Hand-over after the visit to the toy brand.

They sell only online and want a palm-size quadcopter with ducted propellers and a live camera, for teenagers and beginners flying indoors. It is a cheap product, 100,000 a year. It ships ready to fly, and returns eat their profit, so it must survive the post, first crashes and clumsy hands.

What they need:
- It fits their box tray: 95 x 95 mm, 80 mm high, antenna included.
- Under 30 g ready to fly, so that it does no harm when it hits people or lamps.
- Five minutes' flight per charge, and lift of at least twice its weight.
- Their USB charger stays: single 3.7 V lithium cells with a two-pole BT2.0 plug. Customers swap cells by hand, without tools. A knock of 100 times gravity must not throw the cell out.
- Live picture to their 5.8 GHz analogue goggles, at no more than 25 mW, with a view of at least 100 degrees. Several pilots share a room, so the channel must be changeable from outside.
- Control from their 2.4 GHz handset over 40 m in the open.
- It survives falls of 1 m onto a wooden floor.
- It may stand powered on a table for two minutes while the pilot puts the goggles on.
- Their repair desk wants to change a motor, the camera or the electronics with one screwdriver and no soldering.
- It should look like a cheeky little animal, bright and glossy, easy to spot in a listing and under a sofa.

The maker is a general toy and small-electronics factory. It has moulding, sheet forming, metal pressing, machining, printing, painting and circuit assembly in house, and the usual suppliers for motors, cells, radio modules, cable, rubber and fixings.

**Design reasoning**

**What 30 g and five minutes allow**

Mass and energy pull against each other, so I start there. In hover I expect up to 2.67 A at 3.7 V, or 9.9 W. Five minutes at 9.9 W is 0.82 Wh. A 200 mAh cell, 7 mm thick, holds 0.74 Wh and falls short; at 8.5 mm it holds 240 mAh, or 0.89 Wh. I take a 240 mAh pouch cell, 8.5 x 17 x 27 mm and 6.4 g. At 35C it gives 8.4 A.

The pieces as I size them add up to 28.3 g, so I work the rotors at 28.3 g. Each then lifts 0.0283 x 9.81 / 4 = 0.069 N in hover.

The tray would allow a 95 mm square with 35 mm propellers. Ideal hover power falls with diameter, by 11 %. But frame and propellers, about 6.3 g together, grow with area by 29 %, or 1.8 g. Power goes with weight to the power 1.5, so that costs 10 % again. The 2 % that is left isn't worth the bulk. I stay at 31 mm propellers with their axes on a 46.7 mm square. The duct lips are 36.8 mm across, which makes 83.5 mm overall.

**Motors and propellers**

Small brushless motors would last longer, but each needs six transistors, 24 in all. A brushed coreless motor needs one. For a cheap toy the brushed one wins: a 6 x 15 mm can with a 0.8 mm shaft, driving the propeller directly.

At 17,000 rpm per volt the torque constant is 60 / (2π x 17,000) = 0.56 mN m per ampere. I estimate 0.29 mN m at 21,000 rpm in hover, so 0.52 A against the 0.8 A that I expect the motor to last at. Full throttle should reach 33,000 rpm and 1.3 A, under an estimated peak of 1.6 A. Thrust goes with speed squared: (33 / 21)² = 2.5 times the weight.

Four blades with a mean chord of about 5.5 mm work at a lift coefficient near 0.9 in hover. Two such blades would need 1.8 and stall. The pitch is about 30 mm over the outer half. The tips clear the duct by at least 0.55 mm and turn below the top of its lip. Diagonal pairs turn the same way, so yaw comes from the difference in torque between the pairs.

The propellers are injection moulded in PA6, which flows easily into blades 0.6 to 0.7 mm thick and bends in a knock. They press on the shaft, with no screw to lose.

**One frame that takes the crashes**

Ducts, motor sockets, legs, cell cage and posts are one PP moulding. ABS would look smarter, but it is 17 % denser, which adds 0.85 g to a frame of about 5 g, and it cracks where PP bends. At this volume a steel mould pays. Everything draws along z without slides; steel shuts on steel to form the leg windows and the openings between the cage's straps. This asks for drafted walls, 0.7 mm thick in the ducts.

Each can is gripped by six ribs with 5.8 mm between them, 0.2 mm tighter than the can, and stops on a ledge. A 1.5 mm peg backs the end cap. When a propeller goes on with about 30 N, the peg carries 30 / 1.77 = 17 MPa, which PP stands for a moment.

**Where the cell goes**

On top of the electronics, the cell would lift the camera by more than 8.5 mm and need a door in the canopy. Underneath, it slides in from the rear and nothing else opens. The lowest edge of the cage is 3.4 mm off the floor. The ribs above the cell leave 0.65 mm, enough for 7 % swelling.

A half-round EPDM pad is squeezed from 3 to 2.1 mm and presses with 4 N; rubbing on two faces, that resists with about 3 N. A barb 8 mm wide drops behind the cell and adds about 5 N by my estimate; the rib that twists as its spring is 2 mm wide, since 1.8 mm gives only 4 N. A knock of 100 times gravity on the cell with its plug and leads, about 6.9 g, pulls with 6.8 N.

The BT2.0 pair hangs behind the cage, below the ducts, where fingers reach both halves. Pulling it apart is also the off switch. A comb under the tail grips the two 22 AWG wires, so a tug doesn't reach the solder.

**Electronics and wiring**

The flight board is four-layer FR4, 0.8 mm thick, turned 45 degrees to fit between the ducts. It sits in four silicone grommets, to keep vibration from the gyro. They are 2.2 mm high in a 2.0 mm space set by the frame and the fixings above, so the screwdriver can't over-squeeze them. A peg and notch let the board lie one way only.

With all motors at peak, the current is 4 x 1.6 for them, 0.34 for the video and up to 0.25 for the board itself, 7.0 A in all. The cell gives 8.4 A and its plug carries 9 A. The motor leads are 28 AWG with 2 A plugs. They run out through the leg windows and over hooks on the spokes to sockets under the board. The control antenna is a 31 mm wire, a quarter wave at 2.4 GHz.

Camera and 25 mW transmitter are bought units, the camera with its 120 degree lens already focused.

**A fish for a canopy**

A formed film canopy would be lighter, but it has no ribs or grooves to seat a camera. I mould it in glossy red ABS with a 0.9 mm wall, as a fish with beak, wings and toothed fin. One slide in the mould makes the lens hole.

The camera rises into the dome 4.2 mm behind its place and slides forward. The transmitter then slides up two grooves behind it and locks it through a second foam pad. The pad's friction keeps the transmitter up. Two pins on the frame rise through holes in the flight board and end 0.2 mm under it, so that it can't drop in a crash. Silicone in the grooves would hold it too, but then a repair would need a blade. A 1.8 mm hole lets a pin reach the channel button.

The transmitter runs hot: I estimate 70 °C in flight and 105 °C if left standing powered. So the grooves locate it, the pad is rated for 120 °C, air enters through the 1.3 mm gap over the board, and the roof is open behind the antenna.

**Putting it together, and taking it apart**

1. Press in the cell's pad and push the four motors down into their sockets.
2. Plug in the motors with the board held above, lay it on its posts and drive the front and rear screws. Hook the motor leads over the spokes and press the battery lead into its comb.
3. Fit camera and transmitter into the canopy, plug in their lead, set the canopy down and drive two screws through its wings.
4. Check each motor's direction, then press on the propellers with the legs on the bench.
5. Slide in the cell and plug it in.

All four screws are alike, 1.4 x 6 mm. The board with its battery lead comes out with one screwdriver, and a motor should too. The camera and transmitter come out as a pair: with the canopy off, a push on the antenna's root starts the transmitter down its grooves, fingers draw it out, and the camera follows. The motor cans show in the leg windows, where they can be pushed up.

**Check against the brief**

- Tray: met, 83.5 x 83.5 mm and 68 mm to the antenna's tip.
- Under 30 g: to be tested, 28.3 g by my sum, which leaves out the battery lead and the small parts on the board. I put those at 1 g.
- Five minutes: missed by my estimate if the two minutes on the table come first. With the board at its full 0.25 A, my motor estimate gives 4 x 0.52 + 0.34 + 0.25 = 2.67 A, which empties the 240 mAh cell in 5.4 minutes, or in 5.2 with the 1 g that my sum leaves out. That is little reserve for my guesses; a 200 mAh cell would give 4.6. Standing for two minutes at 0.34 + 0.25 A takes 20 mAh, which leaves 4.8 minutes. So the cell must grow to at least 255 mAh, about 0.4 g more, and the cage with it.
- Lift of twice the weight: to be tested; 2.5 estimated.
- Charger plug: met.
- Cell change by hand: to be tested. It needs no tool, but the pull past barb and pad is about 8 N.
- Knock of 100 times gravity: to be tested; about 8 N holds against 6.8 N. A hard fall straight on the tail may still throw the cell out: from 1 m, 8 N holds it only if the stop takes at least 8.5 mm. Either the barb must hold more, or the brand must agree that a cell may slip out; I have yet to ask.
- 5.8 GHz, 25 mW, 100 degree view: met by the units' ratings. The front duct lips, and perhaps the beak's tip, show low in the picture.
- Channel from outside: met, with a pin.
- 40 m control: to be tested.
- 1 m falls: to be tested.
- Surviving the post: not shown. The packaging has to be designed, then dropped and shaken with the product in it.
- Two minutes standing powered: to be tested. ABS softens near the 105 °C that I estimate for long standing, so the leaflet warns against it, and the flight board's firmware, which isn't part of this design yet, must switch the video off once the motors have stood still for 130 s, until they start again.
- Repair with one screwdriver and no soldering: met for the board, and for the camera, which is changed together with its transmitter; to be tested for the motors, whose push-out force I don't know.
- Animal look: met.
- Cheap: not costed.

Two weak spots can hurt someone. The ducts ring the blade tips, as is usual on such toys, but are open above and below, so a finger can reach the blades. Grilles would cost lift and shut in the motors, which come out upward; instead, box and leaflet tell pilots to keep hands, hair and eyes away until the rotors stand still. A warning doesn't close this hazard: a test must show what the blades do to a finger at full throttle, and the brand must say whether it wants grilles after all. And a jammed motor can burn out. At full throttle and 33,000 rpm, 3.7 - 33 / 17 = 1.76 V drives 1.3 A through it; jammed, it draws 3.7 / 1.76 x 1.3 = 2.7 A. So the flight board measures each motor's current, and the same missing firmware must cut all four when one draws 1.5 times what its throttle calls for during 0.3 s. That limit is an estimate, to be tested with a rotor held. One weak spot in the tooling stays open. The mould shuts off at under 1 degree beside the leg windows, and that strip will wear first. Before steel is cut, the legs need more slope there, or the mould an exchangeable insert.

design.py (build123d, millimetres) builds the pieces and their assembly, and ends with product, the parts list, where each made piece names the folder of its shop programs. Its other words: bodies: what moves as one, the first standing still; joins: how the copies of a body hold; joints: a tree, each at 0 in the pose drawn; cables: drawn only; order: each copy with the way it comes from, and how far; show: about six seconds of the product at work; yearly: how many are made in a year; spec: the ratings, loads, sizes and flows of such a product; drives: what moves each axis; balances: it walks, flies, swims or balances. Part 1 of 2:

FILE: design.py
"""Micro FPV ducted quadcopter: x forward, y to the left, z up, feet on z = 0."""
import functools
import math

from build123d import *


DRAFT = 1
SHUT_OFF = 3.2  # degrees, where the steel of a mould shuts on steel
SLOPE = math.tan(math.radians(DRAFT))
UP = (Align.CENTER, Align.CENTER, Align.MIN)
DOWN = (Align.CENTER, Align.CENTER, Align.MAX)

# Rotors
ROTOR_PITCH = 46.7
ROTOR = ROTOR_PITCH / 2
CORNERS = {"front left": (1, 1), "rear left": (-1, 1), "rear right": (-1, -1), "front right": (1, -1)}
HAND = {corner: -sx * sy for corner, (sx, sy) in CORNERS.items()}  # 1 turns anticlockwise from above
PROP_ANGLE = {"front left": -3, "rear left": -6, "rear right": -21, "front right": -18}

# Ducts and spokes
FRAME_WALL = 0.7  # the least that fills in PP
DUCT_FOOT, FLARE_START, LIP_EDGE, LIP_TOP = 15.2, 21.2, 23.25, 23.7
THROAT_D, LIP_D, LIP_LAND = 31.9, 36.8, 0.8
SPOKE_W, SPOKE_T, SPOKE_ANGLE = 2.3, 1, 210
HOOK_ROOT, HOOK_END, HOOK_SIDE, HOOK_BAR = 4.9, 8.5, 3.3, 0.75

# Coreless motor 0615
MOTOR_D, MOTOR_L, MOTOR_Z = 6, 15, 19
SHAFT_D, SHAFT_OUT = 0.8, 4.5
CAN_WALL, NOSE_H, CAP_T = 0.3, 0.4, 0.8
TUBE_D, TUBE_BORE, TUBE_L, BUSH_L = 2, 1.6, 10.6, 1.4
MAGNET_D, MAGNET_L = 4.2, 8.7
WINDING_D, WINDING_BORE, WINDING_TOP, WINDING_L = 5.15, 4.45, 1, 11
COMMUTATOR_D, COMMUTATOR_L, DISC_T, BRUSH_T = 1.4, 2.6, 0.8, 0.2
END_PLAY = 0.15  # of the rotor, between the end cap and the lower bush
MOTOR_FOOT = MOTOR_Z - MOTOR_L

# Motor sockets and loop legs
SOCKET_BORE, GRIP_D = MOTOR_D - 0.08, MOTOR_D - 0.2  # at the ledge, and between the crush ribs, for the 0615 can
SOCKET_FOOT, SOCKET_TOP = 11.3, 18.8
GRIP_RIB_R, GRIP_RIB_L, BORE_DRAFT = 0.4, 3, 0.8
LEG_R, LEG_W, BOWL_R = 3.8, 4.1, 2.65
LUG_W, LUG_OUT = 1.4, 4.3
ANVIL_D = 1.5  # a peg under the motor's end cap takes the push when a propeller goes on

# Webs and posts; the posts stand on the 25.5 mm whoop board pattern, turned 45 degrees
POST_R, POST_D, POST_FOOT, POST_TOP = 18, 2.8, 16.6, 23.3
WEB_T, WEB_L, WEB_FOOT, WEB_TOP = 0.8, 17, 17.2, 21.3
GUSSET_R, GUSSET_T, GUSSET_TOP = LIP_D / 2 + 0.2, 1.1, LIP_EDGE - 0.1
PEG_Z, PEG_D, PEG_TIP, COLLAR_D, COLLAR_T = 19.5, 1.4, 22.4, 4, 0.8

# Cell 851725, 27 long over its protection board. The cage takes it 0.5 wider, and swollen by 7 %
CELL_L, CELL_W, CELL_T, CELL_Z, CELL_EDGE = 27, 17, 8.5, 5.6, 1.2
CELL_TOP = CELL_Z + CELL_T
CAGE_W, CAGE_FRONT, CAGE_REAR, CAGE_FOOT, CAGE_TOP, CAGE_CORNER = 18, 12.85, -13.4, 9.5, 16.2, 2
CELL_REAR = CAGE_FRONT - CELL_L
GUSSET_END = 16
STRAP_W, STRAP_FOOT, STRAPS = 4.2, 4.4, (4.55, -5.85)
RAMP_ANGLE, RAMP_TOE, RAMP_LAND, SKI_W = 38, 3.7, 0.3, 5  # the straps' rear edges lift the cell's nose
MOUTH_FLARE, MOUTH_L = 0.55, 3  # lead-in at the ends of the side walls
RIBS, RIB_T, RIB_PLAY = (10, -9.65), 2, 0.65  # cross ribs over the cell
RIB_FOOT = CELL_TOP + RIB_PLAY
# The catch holds the cell with about 5 N, and the pad's friction adds 3
CATCH_W, CATCH_T, CATCH_DEPTH, CATCH_PLAY, CATCH_LAND, CATCH_END, CATCH_LEAD_IN = 8, 1.2, 1.4, 0.3, 0.5, -17.1, 29
CATCH_NOTCH_R = POST_D / 2 + 0.5
DECK_X, DECK_W = sum(STRAPS) / 2, 4.9  # a channel across the cage, with the pocket for the cell's foam pad

# Half-round foam pads, squeezed by 30 %: one presses the cell on its straps, one the camera on its seat
PAD_L, PAD_W, PAD_T, PAD_GAP, PAD_GRIP = 12, 4, 3, 2.1, 0.5

# Silicone grommets, held between the webs' top edges and the screw heads or the canopy's bosses
GROMMET_D, GROMMET_WAIST, GROMMET_BORE, GROMMET_H = 4.6, 3.6, 2.7, 2.2
GROMMET_Z = (WEB_TOP + POST_TOP) / 2

# Flight board, a square that lies turned between the ducts
BOARD_SIZE, BOARD_T, BOARD_TURN, EAR_D, EAR_BLEND = 28, 0.8, 45, 5.8, 1
BOARD_Z, BOARD_TOP = GROMMET_Z - BOARD_T / 2, GROMMET_Z + BOARD_T / 2
KEY_AT, KEY_D, KEY_NOTCH = (13.25, 6.2), 1.2, 1.8  # lets the board lie one way only
MOTOR_SOCKET_AT, CAMERA_SOCKET_AT = (4.45, 12.85), (-6, 5)  # the motors' plugs pull out past the cage's walls
BATTERY_PADS_AT, AERIAL_AT = (-12.6, 1.4), (-7.6, -2.6)

# Thread-forming screws 1.4 x 6 with washer heads
SCREW_D, SCREW_L, SCREW_PITCH, SCREW_POINT, PILOT_D, SCREW_CLEAR = 1.4, 6, 0.5, 1.1, 1.1, 1.7
SCREW_HEAD_D, SCREW_HEAD_H, SCREW_WASHER_D, SCREW_WASHER_T = 2.6, 1.15, 3.8, 0.3

# Two-pole connectors: pitch, width, depth, height of the socket, height when mated, pins off the middle, pins across
PICO = (1.25, 4.25, 3.2, 4.2, 5.7, 0.45, 0.5)  # Molex PicoBlade 53047 and 51021
BT2 = (2.8, 6.2, 3.4, 7, 12.5, 0, 1)  # BT2.0
SHROUD, SOCKET_FLOOR, PLUG_LEAD_IN, TAIL_D, TAIL_L, TAIL_HOLE = 0.4, 1, 0.3, 0.3, 2.3, 0.5
LEAD_D, BATTERY_LEAD_D, AERIAL_D = 0.6, 1.6, 0.6  # the leads are 28 AWG, the battery's 22 AWG
CELL_LEAD_L = 9  # the mated plugs hang clear of the ducts, where fingers grip both halves
COMB_X, COMB_L, COMB_SLOT, COMB_PRONG, COMB_H = -27.2, 2.5, BATTERY_LEAD_D - 0.2, 0.9, 2.3  # grips the battery lead under the tail
AERIAL_WAY = ((0, 0, 0), (-0.2, -0.3, 8), (-1, 0.6, 13.4), (-2.2, 3.8, 15), (-3, 6.8, 12.5), (-3.3, 7.8, 4))

# Canopy rows: x, half width at the rim, half width of the dome, height of the dome's foot, crown, fullness
SKIN = [
    (-34.1, 0.5, 0.4, 21.0, 21.5, 0.3),
    (-34.0, 1.5, 1.3, 21.2, 22.4, 0.3),
    (-33.0, 2.8, 2.5, 22.0, 24.7, 0.2),
    (-31.2, 4.0, 3.7, 23.2, 27.6, 0.1),
    (-28.5, 4.8, 4.5, 24.2, 31.2, 0),
    (-25.0, 4.9, 4.7, 24.8, 34.4, 0),
    (-20.5, 5.0, 4.8, 25.0, 37.4, 0),
    (-16.5, 6.0, 5.8, 25.1, 39.4, 0.1),
    (-12.8, 8.2, 7.9, 25.2, 40.8, 0.2),
    (-9.6, 11.0, 10.3, 25.3, 41.6, 0.35),
    (-7.4, 14.3, 11.6, 25.6, 42.0, 0.5),
    (-5.4, 18.6, 12.4, 25.9, 42.2, 0.6),
    (-2.9, 22.0, 13.0, 26.0, 42.3, 0.7),
    (0.0, 23.3, 13.3, 26.0, 42.2, 0.75),
    (2.9, 22.0, 13.1, 26.0, 41.9, 0.8),
    (5.4, 18.9, 12.5, 25.8, 41.4, 0.85),
    (7.4, 14.8, 11.7, 25.5, 40.9, 0.9),
    (9.3, 11.3, 10.6, 25.3, 40.2, 0.9),
    (11.0, 9.7, 9.4, 25.1, 39.5, 0.9),
    (12.1, 8.7, 8.4, 25.0, 38.7, 0.9),
    (12.4, 8.3, 7.6, 25.0, 36.3, 0.9),
    (12.6, 8.1, 7.2, 25.0, 33.0, 0.8),
    (12.8, 7.9, 7.0, 24.9, 29.3, 0.6),
    (13.2, 7.6, 6.9, 24.8, 27.0, 0.3),
    (14.6, 6.5, 6.0, 24.5, 26.3, 0.2),
    (17.2, 4.8, 4.5, 23.9, 26.1, 0.3),
    (20.8, 3.8, 3.6, 23.1, 25.8, 0.4),
    (24.6, 3.5, 3.3, 22.2, 25.1, 0.4),
    (27.2, 3.0, 2.8, 21.3, 23.9, 0.4),
    (28.4, 2.1, 1.9, 20.7, 22.4, 0.4),
    (28.9, 1.1, 1.0, 20.4, 21.3, 0.4),
    (29.0, 0.4, 0.3, 20.3, 20.8, 0.4),
]
# The room inside it, for a wall of 0.9
ROOM = [
    (-33.1, 0.4, 0.3, 20.6, 21.2, 0.3),
    (-33.0, 1.1, 1.0, 20.9, 22.2, 0.3),
    (-32.2, 2.0, 1.9, 21.7, 24.1, 0.3),
    (-30.4, 3.2, 3.0, 23.0, 27.0, 0.2),
    (-27.8, 3.9, 3.6, 24.0, 30.5, 0),
    (-24.4, 4.0, 3.8, 24.6, 33.6, 0),
    (-20.0, 4.2, 4.0, 24.8, 36.5, 0),
    (-16.1, 5.2, 5.0, 24.8, 38.6, 0),
    (-12.3, 7.5, 7.1, 24.8, 39.9, 0.2),
    (-9.1, 10.4, 9.5, 25.0, 40.8, 0.4),
    (-6.6, 13.7, 11.1, 25.4, 41.2, 0.5),
    (-3.3, 14.8, 12.1, 25.8, 41.4, 0.7),
    (0.0, 15.0, 12.4, 25.8, 41.3, 0.8),
    (3.3, 14.8, 12.2, 25.8, 40.9, 0.8),
    (6.5, 13.9, 11.2, 25.4, 40.2, 0.9),
    (8.8, 10.8, 9.8, 24.9, 39.4, 0.9),
    (10.3, 9.1, 8.7, 24.6, 38.8, 1),
    (11.2, 8.4, 8.0, 24.5, 38.2, 0.9),
    (11.5, 8.0, 7.4, 24.5, 36.0, 0.9),
    (11.7, 7.9, 7.1, 24.5, 32.8, 0.8),
    (11.9, 7.6, 6.7, 24.4, 29.2, 0.6),
    (12.5, 7.1, 6.5, 24.2, 26.4, 0.4),
    (14.3, 5.5, 5.3, 23.9, 25.4, 0.3),
    (17.0, 3.8, 3.7, 23.4, 25.2, 0.4),
    (20.7, 2.9, 2.8, 22.7, 24.9, 0.5),
    (24.3, 2.6, 2.4, 21.8, 24.2, 0.5),
    (26.7, 2.2, 2.0, 20.9, 23.0, 0.5),
    (27.7, 1.4, 1.2, 20.3, 21.7, 0.4),
    (28.0, 0.7, 0.6, 20.0, 20.8, 0.4),
    (28.1, 0.3, 0.2, 19.9, 20.4, 0.4),
]
LOFT_FOOT = 17
ROUND_DOME = ((1, 0.1), (0.93, 0.33), (0.8, 0.62), (0.6, 0.88), (0.3, 1))  # shares of the dome's half width and height
FULL_DOME = ((1, 0.1), (0.985, 0.33), (0.94, 0.64), (0.84, 0.92), (0.42, 1))
RIM_Z, RIM_FLAT, RIM_ENDS = 24, (-25, 10), ((-40, 16.7), (35, 18.1))  # level between the ducts, drooping at tail and beak
FIN_TEETH = ((-20.3, 41.6), (-23.6, 39.1), (-25.7, 36.5), (-27.7, 34.1), (-29.5, 31.9), (-31, 30), (-32.4, 28.2))
FIN_NOSE, FIN_ROOT, FIN_RISE, FIN_RAKE, TOOTH_R = (-8, 41.5), ((-32.8, 24.5), (-28, 24.5), (-8, 38)), 0.3, 0.2, 0.6
FIN_SECTION = ((2, 5.5), (1.8, 3.2), (1.45, 1.1), (0.9, 0.05), (0, 0))  # half width, depth below the teeth
FIN_CORE, FIN_CORE_W = ((-9, 37), (-10.5, 40.7), (-14, 40.75), (-19.3, 40.3), (-22.4, 38), (-26.6, 33.2), (-27, 29)), 1.2
RECESS_D, BOSS_D, BOSS_FLOOR = 4.2, 5.6, 0.9
BUTTON_AT, BUTTON_HOLE = (-1.7, 4.5), 1.8  # a pin reaches the channel button through the roof
VENT_BACK = 0.9  # the roof is open so far behind the antenna's root, over the transmitter
CAMERA_RIB_Z, CAMERA_RIB_T, RIB_DRAFT, GROOVE_DEPTH, GROOVE_PLAY = 27.2, 0.6, 0.6, 1.2, 0.1

# Camera unit; heights count from the lens's axis
LENS_Z, LENS_D, LENS_FACE, LENS_HEAD, GLASS_D = 32.7, 10, 14.9, 3.6, 8
LENS_THREAD, LENS_PITCH, LENS_BARREL = 7, 0.35, 5  # M7 board lens
HOLDER_D, HOLDER_FRONT, HOLDER_BASE, HOLDER_BASE_T = 8.4, 10.5, 10, 2.2
VTX_X, VTX_T, VTX_W, VTX_H, VTX_CORNER = -0.8, 1.2, 18, 12, 1.2
# Two pins on the frame, up through the flight board, keep the transmitter from dropping out of its grooves
VTX_STOP_AT, VTX_STOP_D, VTX_STOP_PLAY, VTX_STOP_HOLE = (VTX_X + VTX_T / 2, PAD_L / 2), 1.6, 0.2, 2.6
SENSOR_X, SENSOR_T, SENSOR_W, SENSOR_H = VTX_X + VTX_T + PAD_GAP, 0.8, 12, 12
CAMERA_SET_BACK = 4.2  # the camera rises into the dome so far back, then slides forward into its hole
TAB_W, TAB_TOP, ROOT_R, SLOT_PLAY = 6.1, 10.6, 1.4, 0.15
ANTENNA_X, ANTENNA_Y, SLEEVE_D, SLEEVE_TOP, WHIP_D, WHIP_TOP = -0.9, -4.5, 1.7, 25.5, 0.8, 35.4

# Propellers
PROP_Z, PROP_D, HUB_D, HUB_H, HUB_WALL = 19.9, 31, 6.9, 7.25, 0.9
DIMPLE_D, DIMPLE_H = 1, 0.25  # in the hub's crown; the gate lies in it
HUB_BOSS_D, HUB_BORE, HUB_GRIP, HUB_GRIP_L = 2.5, SHAFT_D + 0.04, SHAFT_D - 0.08, 2  # three short flats grip the 0.8 shaft by more than the mould's scatter
HUB_BORE_L = MOTOR_Z + SHAFT_OUT - PROP_Z  # the shaft's end is the stop
# Blade rows: radius, leading edge (ahead, up), trailing edge (behind, up), thickness. The pitch is about 30 over the outer half
BLADE = [(2.2, 1.6, 3.45, 1.7, 0.5, 0.85), (4.5, 2.6, 3.6, 2.3, 0.3, 0.8), (7.5, 3.3, 3.7, 2.6, 0.35, 0.75), (11.5, 2.9, 3.45, 2.6, 1.15, 0.65), (16, 1.6, 3.2, 2.4, 1.9, 0.62)]
BLADES, CAMBER = 4, 0.05
BLADE_PROFILE = ((0.08, 0.8), (0.2, 0.97), (0.45, 1), (0.75, 0.92), (0.9, 0.75))  # shares of the chord and of the thickness
BLADE_EDGE = 0.25  # a land in place of a sharp edge


# ---------------------------------------------------------------- frame

def duct_bore(z):
    """Radius of the duct's inner wall below its flare."""
    return THROAT_D / 2 + SLOPE * (z - DUCT_FOOT)


def socket_radius(z):
    return LEG_R + SLOPE * (z - LEG_R)


def motor_seat():
    """The socket's drafted bore with six straight ribs that grip the can, the ledge that stops it, and the bowl for the leads with its peg."""
    low = SOCKET_BORE / 2
    high = low + math.tan(math.radians(BORE_DRAFT)) * (SOCKET_TOP - MOTOR_FOOT)
    with BuildPart() as seat:
        with BuildSketch(Plane.XZ):
            with BuildLine():
                RadiusArc((0, MOTOR_FOOT - BOWL_R), (BOWL_R, MOTOR_FOOT), -BOWL_R)
                Polyline((BOWL_R, MOTOR_FOOT), (low, MOTOR_FOOT), (high, SOCKET_TOP), (0, SOCKET_TOP), (0, MOTOR_FOOT - BOWL_R))
            make_face()
        revolve(axis=Axis.Z)
        with Locations((0, 0, SOCKET_FOOT + GRIP_RIB_L)), PolarLocations(GRIP_D / 2 + GRIP_RIB_R, 6):
            Cylinder(GRIP_RIB_R, GRIP_RIB_L, align=DOWN, mode=Mode.SUBTRACT)
            Cone(GRIP_RIB_R, GRIP_RIB_R / 5, SOCKET_TOP - SOCKET_FOOT - GRIP_RIB_L, align=UP, mode=Mode.SUBTRACT)
        with Locations((0, 0, MOTOR_FOOT)):
            Cone(ANVIL_D / 2 + 0.1, ANVIL_D / 2, MOTOR_FOOT, align=DOWN, mode=Mode.SUBTRACT)
    return seat.part


def socket_and_leg():
    """A ball-ended tube, cut away on two sides below the socket to leave the loop; the windows face x."""
    waist = socket_radius(DUCT_FOOT)
    with BuildPart() as leg:
        with BuildSketch(Plane.XZ):
            with BuildLine():
                RadiusArc((0, 0), (LEG_R, LEG_R), -LEG_R)
                Polyline((LEG_R, LEG_R), (waist, DUCT_FOOT), (waist - SLOPE * (SOCKET_TOP - DUCT_FOOT), SOCKET_TOP), (0, SOCKET_TOP), (0, 0))
            make_face()
        revolve(axis=Axis.Z)
        with BuildSketch(Plane.XZ):
            Polygon((LEG_W / 2 - SLOPE * SOCKET_FOOT, 0), (2 * LEG_R, 0), (2 * LEG_R, SOCKET_FOOT), (LEG_W / 2, SOCKET_FOOT), align=None)
            mirror(about=Plane.YZ)
        extrude(amount=2 * LEG_R, both=True, mode=Mode.SUBTRACT)
    return leg.part


def duct_pod():
    """The front left duct about its own axis, with spokes, lead hook, motor socket and loop leg."""
    lip, neck = LIP_D / 2, duct_bore(FLARE_START)
    with BuildPart() as pod:
        with BuildSketch(Plane.XZ):
            with BuildLine():
                Polyline((neck, FLARE_START), (THROAT_D / 2, DUCT_FOOT), (THROAT_D / 2 + FRAME_WALL, DUCT_FOOT), (neck + FRAME_WALL, FLARE_START))
                TangentArc((neck + FRAME_WALL, FLARE_START), (lip - 0.25, LIP_EDGE - 0.25), tangent=(0.08, 1))
                Polyline((lip - 0.25, LIP_EDGE - 0.25), (lip, LIP_EDGE), (lip - 0.02, LIP_TOP - 0.2), (lip - 0.2, LIP_TOP), (lip - LIP_LAND, LIP_TOP))
                TangentArc((neck, FLARE_START), (lip - LIP_LAND, LIP_TOP), tangent=(0.05, 1))
            make_face()
        revolve(axis=Axis.Z)
        with BuildSketch(Plane.XY.offset(DUCT_FOOT)):
            with PolarLocations(0, 3, SPOKE_ANGLE):
                Rectangle(THROAT_D / 2 + 0.2, SPOKE_W, align=(Align.MIN, Align.CENTER))
            Polygon((HOOK_END, 0), (HOOK_END - SPOKE_T, 0), (HOOK_END - SPOKE_T, HOOK_BAR - HOOK_SIDE), (HOOK_ROOT, HOOK_BAR - HOOK_SIDE),
                    (HOOK_ROOT, -HOOK_SIDE), (HOOK_END, -HOOK_SIDE), align=None, rotation=SPOKE_ANGLE)
        extrude(amount=SPOKE_T, taper=2 * DRAFT)
        add(socket_and_leg(), rotation=(0, 0, SPOKE_ANGLE))
        with BuildSketch(Plane.XY.offset(DUCT_FOOT + SPOKE_T)):  # lug on the outboard spoke
            Rectangle(LUG_W, LUG_OUT, align=(Align.CENTER, Align.MIN))
        extrude(amount=SOCKET_TOP - DUCT_FOOT - SPOKE_T, taper=DRAFT)
        add(motor_seat(), rotation=(0, 0, SPOKE_ANGLE), mode=Mode.SUBTRACT)
    return pod.part


def four_corners(front_left):
    """A shape about the front left rotor's axis, mirrored to all four rotors."""
    left = [Pos(ROTOR, ROTOR) * front_left]
    left.append(left[0].mirror(Plane.YZ))
    return left + [shape.mirror(Plane.XZ) for shape in left]


def under_lips(radius):
    """What lies in the shadow of the four duct lips."""
    height = LIP_EDGE - CAGE_TOP + 1
    with BuildPart() as shadow:
        with Locations((0, 0, LIP_EDGE)), GridLocations(ROTOR_PITCH, ROTOR_PITCH, 2, 2):
            Cone(radius + height * math.tan(math.radians(SHUT_OFF)), radius, height, align=DOWN)
    return shadow.part


def air_passage():
    """The inside of a duct, out to the middle of its wall."""
    with BuildPart() as passage:
        with BuildSketch(Plane.XZ):
            Polygon((0, DUCT_FOOT), (THROAT_D / 2 + 0.3, DUCT_FOOT), (duct_bore(FLARE_START) + 0.4, FLARE_START + 0.5), (LIP_D / 2 - 1.2, LIP_EDGE - 0.4),
                    (LIP_D / 2 - 0.6, LIP_EDGE), (0, LIP_EDGE), align=None)
        revolve(axis=Axis.Z)
    return passage.part


def webs():
    """The four webs that tie neighbouring ducts together, with thicker gussets under the lips."""
    with BuildPart() as plates:
        with BuildSketch(Plane.XY.offset(GUSSET_TOP)):
            with PolarLocations(POST_R, 4):
                Rectangle(GUSSET_T, WEB_L)
        extrude(amount=WEB_FOOT - GUSSET_TOP, taper=DRAFT)
        add(under_lips(GUSSET_R), mode=Mode.INTERSECT)
        with BuildSketch(Plane.XY.offset(PEG_Z)) as middle:
            with PolarLocations(POST_R, 4):
                Rectangle(WEB_T, WEB_L)
        extrude(middle.sketch, WEB_TOP - PEG_Z, taper=DRAFT)
        extrude(middle.sketch, WEB_FOOT - PEG_Z, taper=DRAFT)
    return plates.part


def over_strap(x):
    """From the side: the toe and the brow of the ramp of the strap at x, and the strap's front edge."""
    rear, front = x - STRAP_W / 2 - 0.15, x + STRAP_W / 2 + 0.15
    return (rear, RAMP_TOE), (rear + (CELL_Z - RAMP_TOE) / math.tan(math.radians(RAMP_ANGLE)), CELL_Z), (front, CELL_Z)


def strap_room(x, draft):
    """The room over a strap and its ramp, which widens upward."""
    toe, brow, front = over_strap(x)
    with BuildPart() as room:
        with BuildSketch(Plane.XZ):
            lean = math.tan(math.radians(draft)) * (CAGE_TOP - CELL_Z)
            Polygon(toe, brow, front, (front[0] + lean, CAGE_TOP), (toe[0] - lean * (CAGE_TOP - RAMP_TOE) / (CAGE_TOP - CELL_Z), CAGE_TOP), align=None)
        extrude(amount=CAGE_W, both=True)
        with BuildSketch(Plane.XY.offset(RAMP_TOE)):
            Rectangle(2 * CELL_L, CAGE_W)
        extrude(amount=LIP_TOP, taper=-draft, mode=Mode.INTERSECT)
    return room.part


def cage():
    """The cell's cage: side walls with a flared mouth, front wall, two ramped straps below the cell, and two ribs and the pad's channel above it."""
    front = CAGE_FRONT + FRAME_WALL + 0.1
    with BuildPart() as box:
        with BuildSketch(Plane.XZ) as side:
            Polygon((CAGE_REAR, CAGE_FOOT), (front, CAGE_FOOT), (front + 0.1, DUCT_FOOT), (GUSSET_END, DUCT_FOOT), (GUSSET_END, GUSSET_TOP), (-GUSSET_END, GUSSET_TOP),
                    (-GUSSET_END, DUCT_FOOT), (CAGE_REAR - 0.1, DUCT_FOOT), align=None)
            fillet(side.vertices().group_by(Axis.Y)[0].sort_by(Axis.X)[0], CAGE_CORNER)
            with Locations(*[(x, (STRAP_FOOT + CAGE_FOOT) / 2) for x in STRAPS]):
                Trapezoid(STRAP_W + 0.1, CAGE_FOOT - STRAP_FOOT, 90 - DRAFT, rotation=180)
        extrude(amount=CAGE_W, both=True)
        with BuildSketch(Plane.XY.offset(STRAP_FOOT)):
            Rectangle(2 * CELL_L, CAGE_W + 2 * FRAME_WALL)
        extrude(amount=LIP_TOP, taper=-DRAFT, mode=Mode.INTERSECT)
        with BuildSketch(Plane.XY.offset(CELL_Z)):
            with Locations((CAGE_FRONT + SLOPE * CELL_T, 0)):
                Rectangle(2 * CELL_L, CAGE_W - 0.04, align=(Align.MAX, Align.CENTER))
        extrude(amount=LIP_TOP, taper=DRAFT, mode=Mode.SUBTRACT)
        with BuildSketch(Plane.XY.offset(CELL_Z)):  # the mouth
            with Locations((CAGE_REAR + MOUTH_L / 2, 0)):
                Trapezoid(CAGE_W + 3 * MOUTH_FLARE, 2 * MOUTH_L, math.degrees(math.atan2(MOUTH_L, MOUTH_FLARE)), rotation=-90)
        extrude(amount=DUCT_FOOT - CELL_Z, taper=DRAFT, mode=Mode.SUBTRACT)
        with BuildSketch(Plane.XY.offset(DUCT_FOOT)):  # the front wall stays thin between its gussets
            with Locations((front + 0.1, 0)):
                Rectangle(CELL_L, CAGE_W - 0.04 - 2 * SLOPE * (DUCT_FOOT - CELL_Z), align=(Align.MIN, Align.CENTER))
        extrude(amount=LIP_TOP, taper=DRAFT, mode=Mode.SUBTRACT)
        add([strap_room(x, DRAFT) for x in STRAPS], mode=Mode.SUBTRACT)  # the walls are drawn upward over the straps
        with BuildSketch(Plane.XY.offset(STRAP_FOOT)):  # the ramps end in a land
            with Locations(*[(over_strap(x)[0][0], 0) for x in STRAPS]):
                Rectangle(2 * (STRAP_FOOT + RAMP_LAND - RAMP_TOE) / math.tan(math.radians(RAMP_ANGLE)), CAGE_W)
        extrude(amount=RAMP_LAND + 0.1, mode=Mode.SUBTRACT)
        with BuildSketch(Plane.XY.offset(CAGE_TOP)):
            with Locations(*[(x, 0) for x in RIBS]):
                Rectangle(RIB_T, CAGE_W + FRAME_WALL)
            with Locations((DECK_X, 0)):
                Rectangle(DECK_W, CAGE_W + FRAME_WALL)
        extrude(amount=RIB_FOOT - CAGE_TOP, taper=DRAFT)
        with BuildPart(mode=Mode.INTERSECT):  # low in the middle, up to the lips beside the ducts
            add(under_lips(GUSSET_R))
            Box(ROTOR_PITCH, ROTOR_PITCH, CAGE_TOP, align=UP)
        chamfer(box.faces().filter_by(Plane.XY).filter_by_position(Axis.Z, RIB_FOOT - 0.01, RIB_FOOT + 0.01).edges().filter_by(Axis.Y), 0.3)  # lead-in for the cell
        with BuildSketch(Plane.XY.offset(CAGE_TOP)):
            with Locations((DECK_X, 0)):
                Rectangle(DECK_W, CAGE_W + FRAME_WALL)
        extrude(amount=FRAME_WALL, taper=DRAFT)
        with BuildSketch(Plane.XY.offset(CELL_TOP + PAD_GAP)):  # the pad's pocket, and a coring at each end of it
            with Locations((DECK_X, 0)):
                Rectangle(PAD_W - PAD_GRIP, PAD_L - PAD_GRIP)
                with GridLocations(0, (CAGE_W + PAD_L) / 2, 1, 2):
                    Rectangle(PAD_W - PAD_GRIP, (CAGE_W - PAD_L) / 2 - FRAME_WALL)
        extrude(amount=-PAD_GAP, taper=-DRAFT, mode=Mode.SUBTRACT)
        with BuildSketch(Plane.XZ):  # a ski carries the rear strap's ramp on downward
            toe, brow = (Vector(p) for p in over_strap(STRAPS[-1])[:2])
            Polygon(toe, toe - Vector(0, RAMP_LAND), toe + Vector(FRAME_WALL, -RAMP_LAND), (brow.X, STRAP_FOOT), brow, align=None)
        extrude(amount=SKI_W / 2, both=True)
    return box.part


def cell_catch():
    """A tongue on the rear rib, which twists as its spring. The broad barb drops behind the cell; its lead-in is forked round the rear post."""
    root, top, tip = RIBS[-1] - RIB_T / 2, RIB_FOOT + CATCH_T, Vector(CELL_REAR - CATCH_PLAY, CELL_TOP - CATCH_DEPTH)
    nose = tip.Y + (tip.X - CATCH_LAND - CATCH_END) * math.tan(math.radians(CATCH_LEAD_IN))
    with BuildPart() as catch:
        with BuildSketch(Plane.XZ) as side:
            Polygon((RIBS[-1], RIB_FOOT), (RIBS[-1], CAGE_TOP), (root, CAGE_TOP), (root - 1, top), (CATCH_END + 1, top), (CATCH_END, RIB_FOOT + 0.3), (CATCH_END, nose),
                    (tip.X - CATCH_LAND, tip.Y), (tip.X, tip.Y), (CELL_REAR + 0.15, RIB_FOOT), align=None)
            fillet(side.vertices().group_by(Axis.Y)[0].sort_by(Axis.X)[-1], 0.25)
            fillet(side.vertices().group_by(Axis.Y)[0].sort_by(Axis.X)[0], 0.9)
            fillet(side.vertices().group_by(Axis.X)[0].sort_by(Axis.Y)[0], 0.6)
        extrude(amount=CATCH_W / 2, both=True)
        with Locations((-POST_R, 0, CAGE_TOP)):
            Cone(CATCH_NOTCH_R + SLOPE * CELL_T, CATCH_NOTCH_R, CELL_T, align=DOWN, mode=Mode.SUBTRACT)
    return catch.part


def lead_comb():
    """An arm behind the rear post, with three prongs that pinch the battery lead's two wires."""
    with BuildPart() as comb:
        with BuildSketch(Plane.XY.offset(PEG_Z), mode=Mode.PRIVATE) as arm:
            with Locations((-POST_R, 0)):
                Rectangle(-POST_R - COMB_X + COMB_L, COMB_PRONG, align=(Align.MAX, Align.CENTER))
        extrude(arm.sketch, WEB_TOP - PEG_Z - 0.2, taper=DRAFT)
        extrude(arm.sketch, -FRAME_WALL, taper=DRAFT)
        with BuildSketch(Plane.XY.offset(PEG_Z)):
            with Locations((COMB_X, 0)), GridLocations(0, COMB_SLOT + COMB_PRONG, 1, 3):
                Rectangle(COMB_L, COMB_PRONG, align=(Align.MAX, Align.CENTER))
        extrude(amount=COMB_H, taper=DRAFT)
        chamfer(comb.edges().group_by(Axis.Z)[-1].filter_by(Axis.X), 0.25)
        with BuildSketch(Plane.XY.offset(PEG_Z)):
            with Locations((COMB_X, 0)):
                Rectangle(COMB_L, 2 * COMB_SLOT + 3 * COMB_PRONG, align=(Align.MAX, Align.CENTER))
        extrude(amount=-FRAME_WALL, taper=DRAFT)
    return comb.part


@functools.cache
def make_frame():
    with BuildPart() as frame:
        add([webs(), cage(), cell_catch(), lead_comb()])
        add(four_corners(air_passage()), mode=Mode.SUBTRACT)
        add(four_corners(duct_pod()))
        with BuildSketch(Plane.XY.offset(PEG_Z)) as posts:
            with PolarLocations(POST_R, 4):
                Circle(POST_D / 2)
        extrude(posts.sketch, POST_TOP - PEG_Z, taper=DRAFT)
        extrude(posts.sketch, POST_FOOT - PEG_Z, taper=DRAFT)
        with Locations((0, 0, PEG_Z)), PolarLocations(POST_R, 2, 90):
            Cylinder(COLLAR_D / 2, COLLAR_T)
            Cylinder(PEG_D / 2, PEG_TIP - POST_R, rotation=(0, 90, 0), align=UP)
        with Locations((*KEY_AT, CAGE_TOP)):
            Cone(KEY_D / 2 + 0.1, KEY_D / 2 - 0.1, BOARD_TOP - CAGE_TOP, align=UP)
        with Locations((VTX_STOP_AT[0], 0, CAGE_TOP + FRAME_WALL / 2)), GridLocations(0, 2 * VTX_STOP_AT[1], 1, 2):  # they stand on the pad's channel
            Cone(VTX_STOP_D / 2 + 0.2, VTX_STOP_D / 2, LENS_Z - VTX_H / 2 - VTX_STOP_PLAY - CAGE_TOP - FRAME_WALL / 2, align=UP)
        with Locations((0, 0, POST_TOP)), PolarLocations(POST_R, 4):
            Cone(PILOT_D / 2 - 0.07, PILOT_D / 2 + 0.01, POST_TOP - POST_FOOT, align=DOWN, mode=Mode.SUBTRACT)
            Cone(PILOT_D / 2 - 0.1, SCREW_D / 2 + 0.1, 0.4, align=DOWN, mode=Mode.SUBTRACT)
    return frame.part


# ---------------------------------------------------------------- canopy

def fair_curve(points):
    """A cubic curve that follows a polygon of control points."""
    return Edge.make_bspline(points, [0, 0, 0, *range(len(points) - 2), *[len(points) - 3] * 3], 3)


def faired(rows):
    """Twice as many rows, on a fair curve that follows the given ones and never overshoots them."""
    def mix(weights, some):
        return tuple(sum(w * v for w, v in zip(weights, column)) / sum(weights) for column in zip(*some))

    padded = [mix((2, -1), rows[:2]), *rows, mix((-1, 2), rows[-2:])]
    pairs = [(mix((1, 4, 1), padded[k:k + 3]), mix((1, 23, 23, 1), padded[k:k + 4])) for k in range(len(rows) - 1)]
    return [row for pair in pairs for row in pair] + [rows[-1]]


def canopy_section(x, rim, dome, foot, crown, full):
    """Across the canopy at x: up the skirt, in over the wing, round the blend and over the dome."""
    wing, high = rim - dome, crown - foot
    edge, blend = foot - 0.6 - 0.065 * wing, 0.3 * wing / (1 + 0.25 * wing)
    half = [(rim + 0.15, LOFT_FOOT), (rim + 0.03, edge - 1.6), (rim, edge - 0.6), (rim - blend, edge), (dome + wing / 2, (edge + foot) / 2), (dome + blend, foot)]
    half += [(dome * (a + (c - a) * full), foot + high * (b + (d - b) * full)) for (a, b), (c, d) in zip(ROUND_DOME, FULL_DOME)]
    points = [(x, y, z) for y, z in half] + [(x, 0, crown)] + [(x, -y, z) for y, z in reversed(half)]
    return Wire([fair_curve(points), Edge.make_line(points[-1], points[0])])


def canopy_loft(rows):
    return Solid.make_loft([canopy_section(*row) for row in faired(faired(rows))])


def above_rim():
    """All that lies above the canopy's rim, which droops at beak and tail."""
    tail, beak = RIM_ENDS
    with BuildPart() as space:
        with BuildSketch(Plane.XZ):
            with BuildLine():
                Line((RIM_FLAT[0], RIM_Z), (RIM_FLAT[1], RIM_Z))
                TangentArc((RIM_FLAT[0], RIM_Z), tail, tangent=(-1, 0))
                TangentArc((RIM_FLAT[1], RIM_Z), beak, tangent=(1, 0))
                Polyline(beak, (beak[0], 2 * LENS_Z), (tail[0], 2 * LENS_Z), tail)
            make_face()
        extrude(amount=ROTOR_PITCH, both=True)
    return space.part


def fin():
    """The toothed fin, thinner toward its teeth."""
    steps = [FIN_TEETH[0]]
    for (x, z), (next_x, next_z) in zip(FIN_TEETH, FIN_TEETH[1:]):
        notch_x = x - FIN_RAKE * (z - next_z)
        steps += [(notch_x, next_z + FIN_RISE * (notch_x - next_x)), (next_x, next_z)]
    with BuildSketch(Plane.XZ) as side:
        with BuildLine():
            SagittaArc(FIN_NOSE, steps[0], -0.3)
            Polyline(*steps, *FIN_ROOT, FIN_NOSE)
        make_face()
        fillet([v for v in side.vertices() if min(math.dist((v.X, v.Y), tooth) for tooth in FIN_TEETH) < 0.01], TOOTH_R)
    slices = [(-y, drop) for y, drop in FIN_SECTION] + list(reversed(FIN_SECTION[:-1]))
    return Solid.make_loft([side.sketch.face().outer_wire().moved(Pos(0.45 * drop, y, -drop)) for y, drop in faired(faired(slices))])


@functools.cache
def canopy_outside():
    with BuildPart() as outside:
        add(canopy_loft(SKIN))
        add(fin())
    return outside.part


def camera_ribs():
    """On the left: the rib on which the camera's board seats and which keys its holder, and behind it the groove, closed at the top, for the transmitter."""
    top, stop, slot, floor = LENS_Z + TAB_TOP, LENS_Z + VTX_H / 2, VTX_T + GROOVE_PLAY, VTX_W / 2 + GROOVE_PLAY
    mouth, lean = VTX_W / 2 - GROOVE_DEPTH, math.tan(math.radians(RIB_DRAFT)) * (stop - CAMERA_RIB_Z)
    back = VTX_X - lean - CAMERA_RIB_T
    with BuildPart() as ribs:
        with BuildSketch(Plane.XY.offset(CAMERA_RIB_Z)):
            with Locations((SENSOR_X + SENSOR_T + lean, HOLDER_BASE / 2 + SLOT_PLAY + lean), (back, mouth + lean)):
                Rectangle(CAMERA_RIB_T, VTX_W / 2, align=(Align.MIN, Align.MIN))
            with Locations((back, mouth + lean)):
                Rectangle(slot + 2 * (lean + CAMERA_RIB_T), floor - mouth + CAMERA_RIB_T, align=(Align.MIN, Align.MIN))
        extrude(amount=top - CAMERA_RIB_Z, taper=-RIB_DRAFT)
        with BuildSketch(Plane.XY.offset(stop)):
            with Locations((VTX_X + slot / 2, 0)):
                Rectangle(slot, 2 * floor)
        extrude(amount=-VTX_H, taper=-RIB_DRAFT, mode=Mode.SUBTRACT)
        with BuildSketch(Plane.XY.offset(CAMERA_RIB_Z)):  # lead-in
            with Locations((VTX_X + slot / 2, 0)):
                Rectangle(slot + 2 * lean + 0.6, 2 * (floor + lean) + 0.6)
        extrude(amount=0.8, taper=30, mode=Mode.SUBTRACT)
    return ribs.part


@functools.cache
def canopy_room():
    """The hollow under the canopy, with a groove up into the fin, less the ribs that carry camera and transmitter."""
    with BuildPart() as groove:
        with BuildSketch(Plane.XZ):
            Polygon(*FIN_CORE, align=None)
        extrude(amount=FIN_CORE_W, both=True)
        with BuildSketch(Plane.YZ):
            Polygon((-FIN_CORE_W / 2 - 0.25, FIN_CORE[-1][1] - 1), (FIN_CORE_W / 2 + 0.25, FIN_CORE[-1][1] - 1), (FIN_CORE_W / 2, FIN_NOSE[1]), (-FIN_CORE_W / 2, FIN_NOSE[1]), align=None)
        extrude(amount=-ROTOR_PITCH, mode=Mode.INTERSECT)
    with BuildPart() as room:
        add(canopy_loft(ROOM))
        add(groove.part)
        add([camera_ribs(), camera_ribs().mirror(Plane.XZ)], mode=Mode.SUBTRACT)
    return room.part


def wing_bosses():
    with BuildPart() as bosses:
        with Locations((0, 0, POST_TOP)), PolarLocations(POST_R, 2, 90):
            Cone(BOSS_D / 2 - 0.2, BOSS_D / 2, BOSS_FLOOR, align=UP)
    return bosses.part


def antenna_root_outline(play=0.0):
    """The transmitter's tab with the bulge of the antenna's root, from above."""
    with BuildSketch() as outline:
        with Locations((VTX_X + VTX_T / 2, ANTENNA_Y)):
            Rectangle(VTX_T + 2 * play, TAB_W + 2 * play)
        with Locations((VTX_X, ANTENNA_Y)):
            Ellipse(ROOT_R + play, ROOT_R + 0.5 + play)
        with Locations((VTX_X + VTX_T + play, ANTENNA_Y)):
            Rectangle(TAB_W, TAB_W, align=(Align.MIN, Align.CENTER), mode=Mode.SUBTRACT)
    return outline.sketch


def canopy_holes():
    """The screw holes with their recesses, the antenna's slot with its vent, and the hole over the channel button."""
    roof = LENS_Z + VTX_H / 2
    with BuildPart() as holes:
        with Locations((0, 0, POST_TOP + BOSS_FLOOR)), PolarLocations(POST_R, 2, 90):
            Cone(RECESS_D / 2 - 0.05, RECESS_D / 2 + 0.15, 3, align=UP)
            Cone(SCREW_CLEAR / 2 - 0.05, SCREW_CLEAR / 2 + 0.05, 2 * BOSS_FLOOR, align=DOWN)
        with BuildSketch(Plane.XY.offset(roof + 0.8)):
            add(antenna_root_outline(SLOT_PLAY))
            with Locations((VTX_X - VENT_BACK, ANTENNA_Y)):
                Ellipse(ROOT_R + SLOT_PLAY, ROOT_R + 0.5)
            with Locations(BUTTON_AT):
                Circle(BUTTON_HOLE / 2)
        extrude(amount=TAB_TOP - VTX_H / 2)
    return holes.part


def lens_hole():
    with BuildPart() as hole:
        with BuildSketch(Plane.YZ.offset(HOLDER_FRONT)):
            with Locations((0, LENS_Z)):
                Circle(LENS_D / 2 + SLOT_PLAY)
        extrude(amount=LENS_HEAD, taper=-DRAFT)
    return hole.part


@functools.cache
def make_canopy():
    with BuildPart() as canopy:
        add(canopy_outside())
        add(above_rim(), mode=Mode.INTERSECT)
        add(canopy_room(), mode=Mode.SUBTRACT)
        add(wing_bosses())
        add([canopy_holes(), lens_hole()], mode=Mode.SUBTRACT)
    return canopy.part


# ---------------------------------------------------------------- propellers

def camber_line(hand, radius, ahead, nose_z, behind, tail_z):
    nose, tail = Vector(radius, hand * ahead, nose_z), Vector(radius, -hand * behind, tail_z)
    return nose, (nose + tail) / 2 + Vector(0, 0, CAMBER * (nose - tail).length), tail


def blade_section(hand, *row):
    """A thin cambered section, square to the blade, with a round nose and a tapered tail."""
    camber = Edge.make_spline(list(camber_line(hand, *row[:-1])), parameters=[0, 0.5, 1])
    halves = [(0, BLADE_EDGE / 2), *[(along, share * row[-1] / 2) for along, share in BLADE_PROFILE], (1, BLADE_EDGE / 2)]
    upper, lower = ([camber @ along + Vector(0, 0, side * half) for along, half in halves] for side in (1, -1))
    stations = [along for along, _ in halves]
    return Wire([Edge.make_spline(upper, parameters=stations), Edge.make_line(upper[-1], lower[-1]), Edge.make_spline(lower, parameters=stations).reversed(), Edge.make_line(lower[0], upper[0])])


def hub_hollow():
    """The ring that is cored out of the hub from below, and the bore for the shaft: a lead-in, a plain guide, then three flats."""
    r, boss, dome = HUB_D / 2 - HUB_WALL, HUB_BOSS_D / 2, HUB_H - HUB_D / 2
    top = dome + math.sqrt(r ** 2 - boss ** 2)
    with BuildPart() as hollow:
        with BuildSketch(Plane.XZ):
            with BuildLine():
                Polyline((boss, top), (boss - 0.1, 0), (r + 0.06, 0), (r, dome))
                RadiusArc((r, dome), (boss, top), -r)
            make_face()
        revolve(axis=Axis.Z)
        with BuildSketch():
            Circle(HUB_BORE / 2 - 0.01)
            RegularPolygon(HUB_GRIP / 2, 3, major_radius=False, mode=Mode.INTERSECT)
        extrude(amount=HUB_BORE_L)
        Cylinder(HUB_BORE / 2, HUB_BORE_L - HUB_GRIP_L, align=UP)
        Cone(HUB_BORE / 2 + 0.25, HUB_GRIP / 2 - 0.05, 0.45, align=UP)
    return hollow.part


def propeller(hand):
    r = HUB_D / 2
    with BuildPart() as prop:
        with PolarLocations(0, BLADES):
            add(Solid.make_loft([blade_section(hand, *row) for row in BLADE]))
        Cylinder(PROP_D / 2, HUB_H, align=UP, mode=Mode.INTERSECT)
        with BuildSketch(Plane.XZ):
            with BuildLine():
                Polyline((0, HUB_H), (0, 0), (r, 0), (r, HUB_H - r))
                RadiusArc((r, HUB_H - r), (0, HUB_H), -r)
            make_face()
        revolve(axis=Axis.Z)
        add(hub_hollow(), mode=Mode.SUBTRACT)
        with Locations((0, 0, HUB_H)):
            Cone(DIMPLE_D / 2 - 0.1, DIMPLE_D / 2, DIMPLE_H, align=DOWN, mode=Mode.SUBTRACT)
    return prop.part


def make_clockwise_propeller():
    return propeller(-1)


def make_anticlockwise_propeller():
    return propeller(1)


# ---------------------------------------------------------------- flight board

def on_board(x, y):
    """A place of the aircraft in the turned board's own coordinates."""
    turned = Vector(x, y).rotate(Axis.Z, -BOARD_TURN)
    return turned.X, turned.Y


def board_outline():
    with BuildSketch() as outline:
        RectangleRounded(BOARD_SIZE, BOARD_SIZE, EAR_BLEND)
        with PolarLocations(POST_R, 4, BOARD_TURN):
            Circle(EAR_D / 2)
        fillet(outline.vertices(), EAR_BLEND)
        with Locations(on_board(*KEY_AT)):
            SlotCenterPoint((1, 0), (0, 0), KEY_NOTCH, mode=Mode.SUBTRACT)
    return outline.sketch


def make_flight_board():
    with BuildPart() as board:
        extrude(board_outline(), BOARD_T)
        with PolarLocations(POST_R, 4, BOARD_TURN):
            Hole(GROMMET_WAIST / 2)
        tails = [pole(place, PICO, side, 0) for place in (AT_CAMERA_SOCKET, *map(at_motor_socket, CORNERS)) for side in (1, -1)]
        with Locations(on_board(*AERIAL_AT), *[on_board(tail.X, tail.Y) for tail in tails]):
            Hole(TAIL_HOLE / 2)
        with Locations(*[on_board(VTX_STOP_AT[0], side * VTX_STOP_AT[1]) for side in (1, -1)]):
            Hole(VTX_STOP_HOLE / 2)
    return board.part


# ---------------------------------------------------------------- bought: motor, with the can's front face on z = 0

def sleeve(outer, inner, top, length):
    with BuildPart() as tube:
        with BuildSketch(Plane.XY.offset(top)):
            Circle(outer / 2)
            Circle(inner / 2, mode=Mode.SUBTRACT)
        extrude(amount=-length)
    return tube.part


def make_motor_can():
    with BuildPart() as can:
        Cylinder(MOTOR_D / 2, MOTOR_L, align=DOWN)
        fillet(can.edges().group_by(Axis.Z)[-1], 0.4)
        with Locations((0, 0, -CAN_WALL)):
            Cylinder(MOTOR_D / 2 - CAN_WALL, MOTOR_L, align=DOWN, mode=Mode.SUBTRACT)
        Cylinder(TUBE_D / 2 + CAN_WALL, TUBE_L - MAGNET_L, align=DOWN)
        Hole(TUBE_D / 2)
    return can.part


def make_motor_bearing_tube():
    return sleeve(TUBE_D, TUBE_BORE, NOSE_H, TUBE_L + NOSE_H)


def make_motor_bush():
    return sleeve(TUBE_BORE, SHAFT_D + 0.04, 0, BUSH_L)


def make_motor_magnet():
    return sleeve(MAGNET_D, TUBE_D, MAGNET_L - TUBE_L, MAGNET_L)


def make_motor_winding():
    return sleeve(WINDING_D, WINDING_BORE, -WINDING_TOP, WINDING_L)


def make_motor_commutator():
    """Its collar bears on the lower bush when the propeller lifts the rotor."""
    with BuildPart() as commutator:
        with Locations((0, 0, DISC_T - WINDING_TOP - WINDING_L)):
            Cylinder(WINDING_BORE / 2, DISC_T, align=DOWN)
            Cylinder(COMMUTATOR_D / 2, COMMUTATOR_L, align=DOWN)
            Cylinder(COMMUTATOR_D / 2, WINDING_TOP + WINDING_L - DISC_T - TUBE_L - END_PLAY, align=UP)
        Hole(SHAFT_D / 2, MOTOR_L)
    return commutator.part

def make_motor_shaft():
    with BuildPart() as shaft:
        with Locations((0, 0, SHAFT_OUT)):
            Cylinder(SHAFT_D / 2, SHAFT_OUT + MOTOR_L - CAP_T, align=DOWN)
        chamfer(shaft.edges().filter_by(GeomType.CIRCLE), 0.1)
    return shaft.part


def make_motor_end_cap():
    """It takes a push down the shaft, and holds a brush on each of its two posts."""
    with BuildPart() as cap:
        with Locations((0, 0, -MOTOR_L)):
            Cylinder(MOTOR_D / 2 - CAN_WALL, CAP_T, align=UP)
            with PolarLocations(0, 2), Locations((TUBE_D - 0.2, COMMUTATOR_D / 2, CAP_T)):
                Box(0.8, 0.8, 1.6, align=UP)
    return cap.part


def make_motor_brush():
    with BuildPart() as brush:
        with Locations((TUBE_D - 0.6, COMMUTATOR_D / 2, CAP_T + 1 - MOTOR_L)):
            Box(TUBE_D + 0.2, BRUSH_T, 0.6, align=(Align.MAX, Align.MIN, Align.CENTER))
    return brush.part


# ---------------------------------------------------------------- bought: transmitter and camera, about the lens's axis

def make_transmitter_board():
    with BuildPart() as board:
        with BuildSketch(Plane.YZ.offset(VTX_X)) as face:
            Rectangle(VTX_W, VTX_H)
            chamfer(face.vertices().group_by(Axis.Y)[0], VTX_CORNER)
            with Locations((ANTENNA_Y, 0)):
                Rectangle(TAB_W, TAB_TOP, align=(Align.CENTER, Align.MIN))
        extrude(amount=VTX_T)
        with Locations((BUTTON_AT[0], BUTTON_AT[1], VTX_H / 2)):  # channel button
            Box(2 * (VTX_X - BUTTON_AT[0]), 3, 2, align=DOWN)
            Cylinder(0.5, 0.7, align=UP)
    return board.part


def make_transmitter_shield():
    with BuildPart() as shield:
        with BuildSketch(Plane.YZ.offset(VTX_X)):
            with Locations((-2, -1)):
                RectangleRounded(8.5, 9, 0.5)
        extrude(amount=-1.5)
    return shield.part


def make_video_antenna():
    """A sleeve dipole: the root on the transmitter's tab, the sleeve in heat-shrink, and the bare core."""
    with BuildPart() as antenna:
        with BuildSketch(Plane.XY.offset(TAB_TOP)):
            add(antenna_root_outline())
            with Locations((VTX_X, ANTENNA_Y)):
                Rectangle(TAB_W, 2 * TAB_W, align=(Align.MIN, Align.CENTER), mode=Mode.SUBTRACT)
        extrude(amount=VTX_H / 2 - TAB_TOP)
        with Locations((ANTENNA_X, ANTENNA_Y, TAB_TOP)):
            Cylinder(SLEEVE_D / 2, SLEEVE_TOP - TAB_TOP, align=UP)
            Cylinder(WHIP_D / 2, WHIP_TOP - TAB_TOP, align=UP)
        fillet(antenna.edges().group_by(Axis.Z)[-1], 0.2)
    return antenna.part


def make_camera_board():
    """With its image sensor in front."""
    with BuildPart() as board:
        with BuildSketch(Plane.YZ.offset(SENSOR_X)):
            RectangleRounded(SENSOR_W, SENSOR_H, 1)
        extrude(amount=SENSOR_T)
        with BuildSketch(Plane.YZ.offset(SENSOR_X + SENSOR_T)):
            Rectangle(6, 5.5)
        extrude(amount=0.7)
    return board.part


def make_lens_holder():
    foot = Plane.YZ.offset(SENSOR_X + SENSOR_T)
    with BuildPart() as holder:
        with BuildSketch(foot):
            RectangleRounded(HOLDER_BASE, HOLDER_BASE, 0.8)
        extrude(amount=HOLDER_BASE_T)
        chamfer(holder.faces().sort_by(Axis.X)[-1].edges(), 0.4)
        with BuildSketch(foot):
            Circle(HOLDER_D / 2)
        extrude(amount=HOLDER_FRONT - foot.origin.X)
        with BuildSketch(foot):
            Circle(LENS_THREAD / 2)
        extrude(amount=HOLDER_FRONT, mode=Mode.SUBTRACT)
        with BuildSketch(foot):
            Rectangle(LENS_THREAD + 0.6, LENS_THREAD + 0.6)
        extrude(amount=HOLDER_BASE_T - 0.8, mode=Mode.SUBTRACT)
    return holder.part


def make_lens_barrel():
    """Along z, with its face on z = 0."""
    with BuildPart() as barrel:
        Cylinder(LENS_D / 2, LENS_HEAD, align=DOWN)
        chamfer(barrel.edges().filter_by(GeomType.CIRCLE), 0.2)
        Cylinder(LENS_THREAD / 2, LENS_HEAD + LENS_BARREL, align=DOWN)
        CounterBoreHole(LENS_THREAD / 2 - 1, GLASS_D / 2, LENS_HEAD / 2)
    return barrel.part


def make_lens_glass():
    """The front element, with the stack of inner ones behind it."""
    r, inner, seat, back = GLASS_D / 2, LENS_THREAD / 2 - 1, -LENS_HEAD / 2, 0.5 - LENS_HEAD - LENS_BARREL
    with BuildPart() as glass:
        with BuildSketch(Plane.XZ):
            with BuildLine():
                Polyline((0, 0.5), (0, back), (inner, back), (inner, seat), (r, seat), (r, -0.4))
                TangentArc((0, 0.5), (r, -0.4), tangent=(1, 0))
            make_face()
        revolve(axis=Axis.Z)
    return glass.part


# ---------------------------------------------------------------- bought: cell, pads, grommets, connectors, wire, screws

def make_cell():
    """Along x from its rear end, lying on z = 0."""
    with BuildPart() as cell:
        Box(CELL_L, CELL_W, CELL_T, align=(Align.MIN, Align.CENTER, Align.MIN))
        fillet(cell.edges(), CELL_EDGE)
    return cell.part


def make_foam_pad():
    """Along y, with its adhesive face on z = 0."""
    with BuildPart() as pad:
        Box(PAD_W, PAD_L, PAD_T, align=DOWN)
        fillet(pad.edges().group_by(Axis.Z)[0].filter_by(Axis.Y), PAD_W / 2 - 0.2)
    return pad.part


def make_grommet():
    with BuildPart() as grommet:
        with BuildSketch(Plane.XZ):
            with Locations((GROMMET_BORE / 2, 0)):
                RectangleRounded((GROMMET_D - GROMMET_BORE) / 2, GROMMET_H, 0.3, align=(Align.MIN, Align.CENTER))
            with Locations((GROMMET_WAIST / 2, 0)):
                Rectangle(GROMMET_D, BOARD_T, align=(Align.MIN, Align.CENTER), mode=Mode.SUBTRACT)
        revolve(axis=Axis.Z)
    return grommet.part


def pole(place, size, side, height):
    """A point on the axis of a connector's pin; side 1 is plus."""
    return (place * Pos(side * size[0] / 2, size[5], height)).position


def connector_mouth(size):
    """The keyed outline of a plug's nose."""
    pitch, width, depth, height, mated, aside, pin = size
    with BuildSketch() as mouth:
        Rectangle(width - 2 * SHROUD, depth - 2 * SHROUD)
        Rectangle(pitch, depth / 2, align=(Align.CENTER, Align.MIN))
    return mouth.sketch


def socket(size):
    pitch, width, depth, height, mated, aside, pin = size
    with BuildPart() as housing:
        Box(width, depth, height, align=UP)
        with BuildSketch(Plane.XY.offset(SOCKET_FLOOR)):
            add(connector_mouth(size))
        extrude(amount=height, mode=Mode.SUBTRACT)
        with Locations((0, aside, SOCKET_FLOOR)), GridLocations(pitch, 0, 2, 1):
            Cylinder(pin / 2, height - 1.5 * SOCKET_FLOOR, align=UP)
    return housing.part


def plug(size):
    """As it sits in its socket."""
    pitch, width, depth, height, mated, aside, pin = size
    with BuildPart() as housing:
        with BuildSketch(Plane.XY.offset(SOCKET_FLOOR)):
            add(connector_mouth(size))
        extrude(amount=height - SOCKET_FLOOR)
        chamfer(housing.edges().group_by(Axis.Z)[0], PLUG_LEAD_IN)
        with Locations((0, 0, height)):
            Box(width, depth, mated - height, align=UP)
        with Locations((0, aside, SOCKET_FLOOR)), GridLocations(pitch, 0, 2, 1):
            Cylinder(pin / 2, height - SOCKET_FLOOR, align=UP, mode=Mode.SUBTRACT)
    return housing.part


def make_board_socket():
    with BuildPart() as header:
        add(socket(PICO))
        with Locations([pole(Location(), PICO, side, 0) for side in (1, -1)]):
            Cylinder(TAIL_D / 2, TAIL_L, align=DOWN)
    return header.part


def make_lead_plug():
    return plug(PICO)


def make_battery_socket():
    return socket(BT2)


def make_battery_plug():
    return plug(BT2)


def make_control_antenna():
    """A quarter wave of wire, 31 mm, that rises from the board and arches across the back of the dome."""
    with BuildPart() as wire:
        with BuildLine() as way:
            Spline(*AERIAL_WAY, tangents=((0, 0, 1), (0, 0, -1)))
        with BuildSketch():
            Circle(AERIAL_D / 2)
        sweep(path=way.line)
        Cylinder(TAIL_D / 2, BOARD_T, align=DOWN)
    return wire.part


def make_screw():
    with BuildPart() as screw:
        Cylinder(SCREW_HEAD_D / 2, SCREW_HEAD_H, align=UP)
        fillet(screw.edges().group_by(Axis.Z)[-1], 0.5)
        Cylinder(SCREW_WASHER_D / 2, SCREW_WASHER_T, align=UP)
        with BuildSketch(Plane.XY.offset(SCREW_HEAD_H)):
            Rectangle(SCREW_D, 0.35)
            Rectangle(0.35, SCREW_D)
        extrude(amount=-0.7, mode=Mode.SUBTRACT)
        Cylinder(SCREW_D / 2, SCREW_L - SCREW_POINT, align=DOWN)
        with Locations((0, 0, -SCREW_L)):
            Cone(0.15, SCREW_D / 2, SCREW_POINT, align=UP)
    return screw.part


# ---------------------------------------------------------------- places

def at_rotor(corner, z, angle=0):
    sx, sy = CORNERS[corner]
    return Location((sx * ROTOR, sy * ROTOR, z), (0, 0, angle))


def at_motor_socket(corner):
    """Under the board, along its edge, with the plus pole toward the side post."""
    sx, sy = CORNERS[corner]
    return Plane((sx * MOTOR_SOCKET_AT[0], sy * MOTOR_SOCKET_AT[1], BOARD_Z), x_dir=(-sx, sy, 0), z_dir=(0, 0, -1)).location


AT_BOARD = Location((0, 0, BOARD_Z), (0, 0, BOARD_TURN))
AT_CAMERA = Pos(0, 0, LENS_Z)
AT_LENS = Location((LENS_FACE, 0, LENS_Z), (0, 90, 0))
AT_CAMERA_SOCKET = Location((*CAMERA_SOCKET_AT, BOARD_TOP), (0, 0, BOARD_TURN + 180))
AT_BATTERY_SOCKET = Plane((CELL_REAR - CELL_LEAD_L - BT2[4], 0, CELL_Z + CELL_T / 2), x_dir=(0, 1, 0), z_dir=(1, 0, 0)).location
PADS = [Pos(DECK_X, 0, CELL_TOP + PAD_GAP), Location((SENSOR_X, 0, LENS_Z), (0, 90, 0))]
MOTORS = [at_rotor(corner, MOTOR_Z) for corner in CORNERS]
POSTS = [(POST_R, 0), (-POST_R, 0), (0, POST_R), (0, -POST_R)]
SCREWS = [Pos(x, y, POST_TOP + (BOSS_FLOOR if y else 0)) for x, y in POSTS]
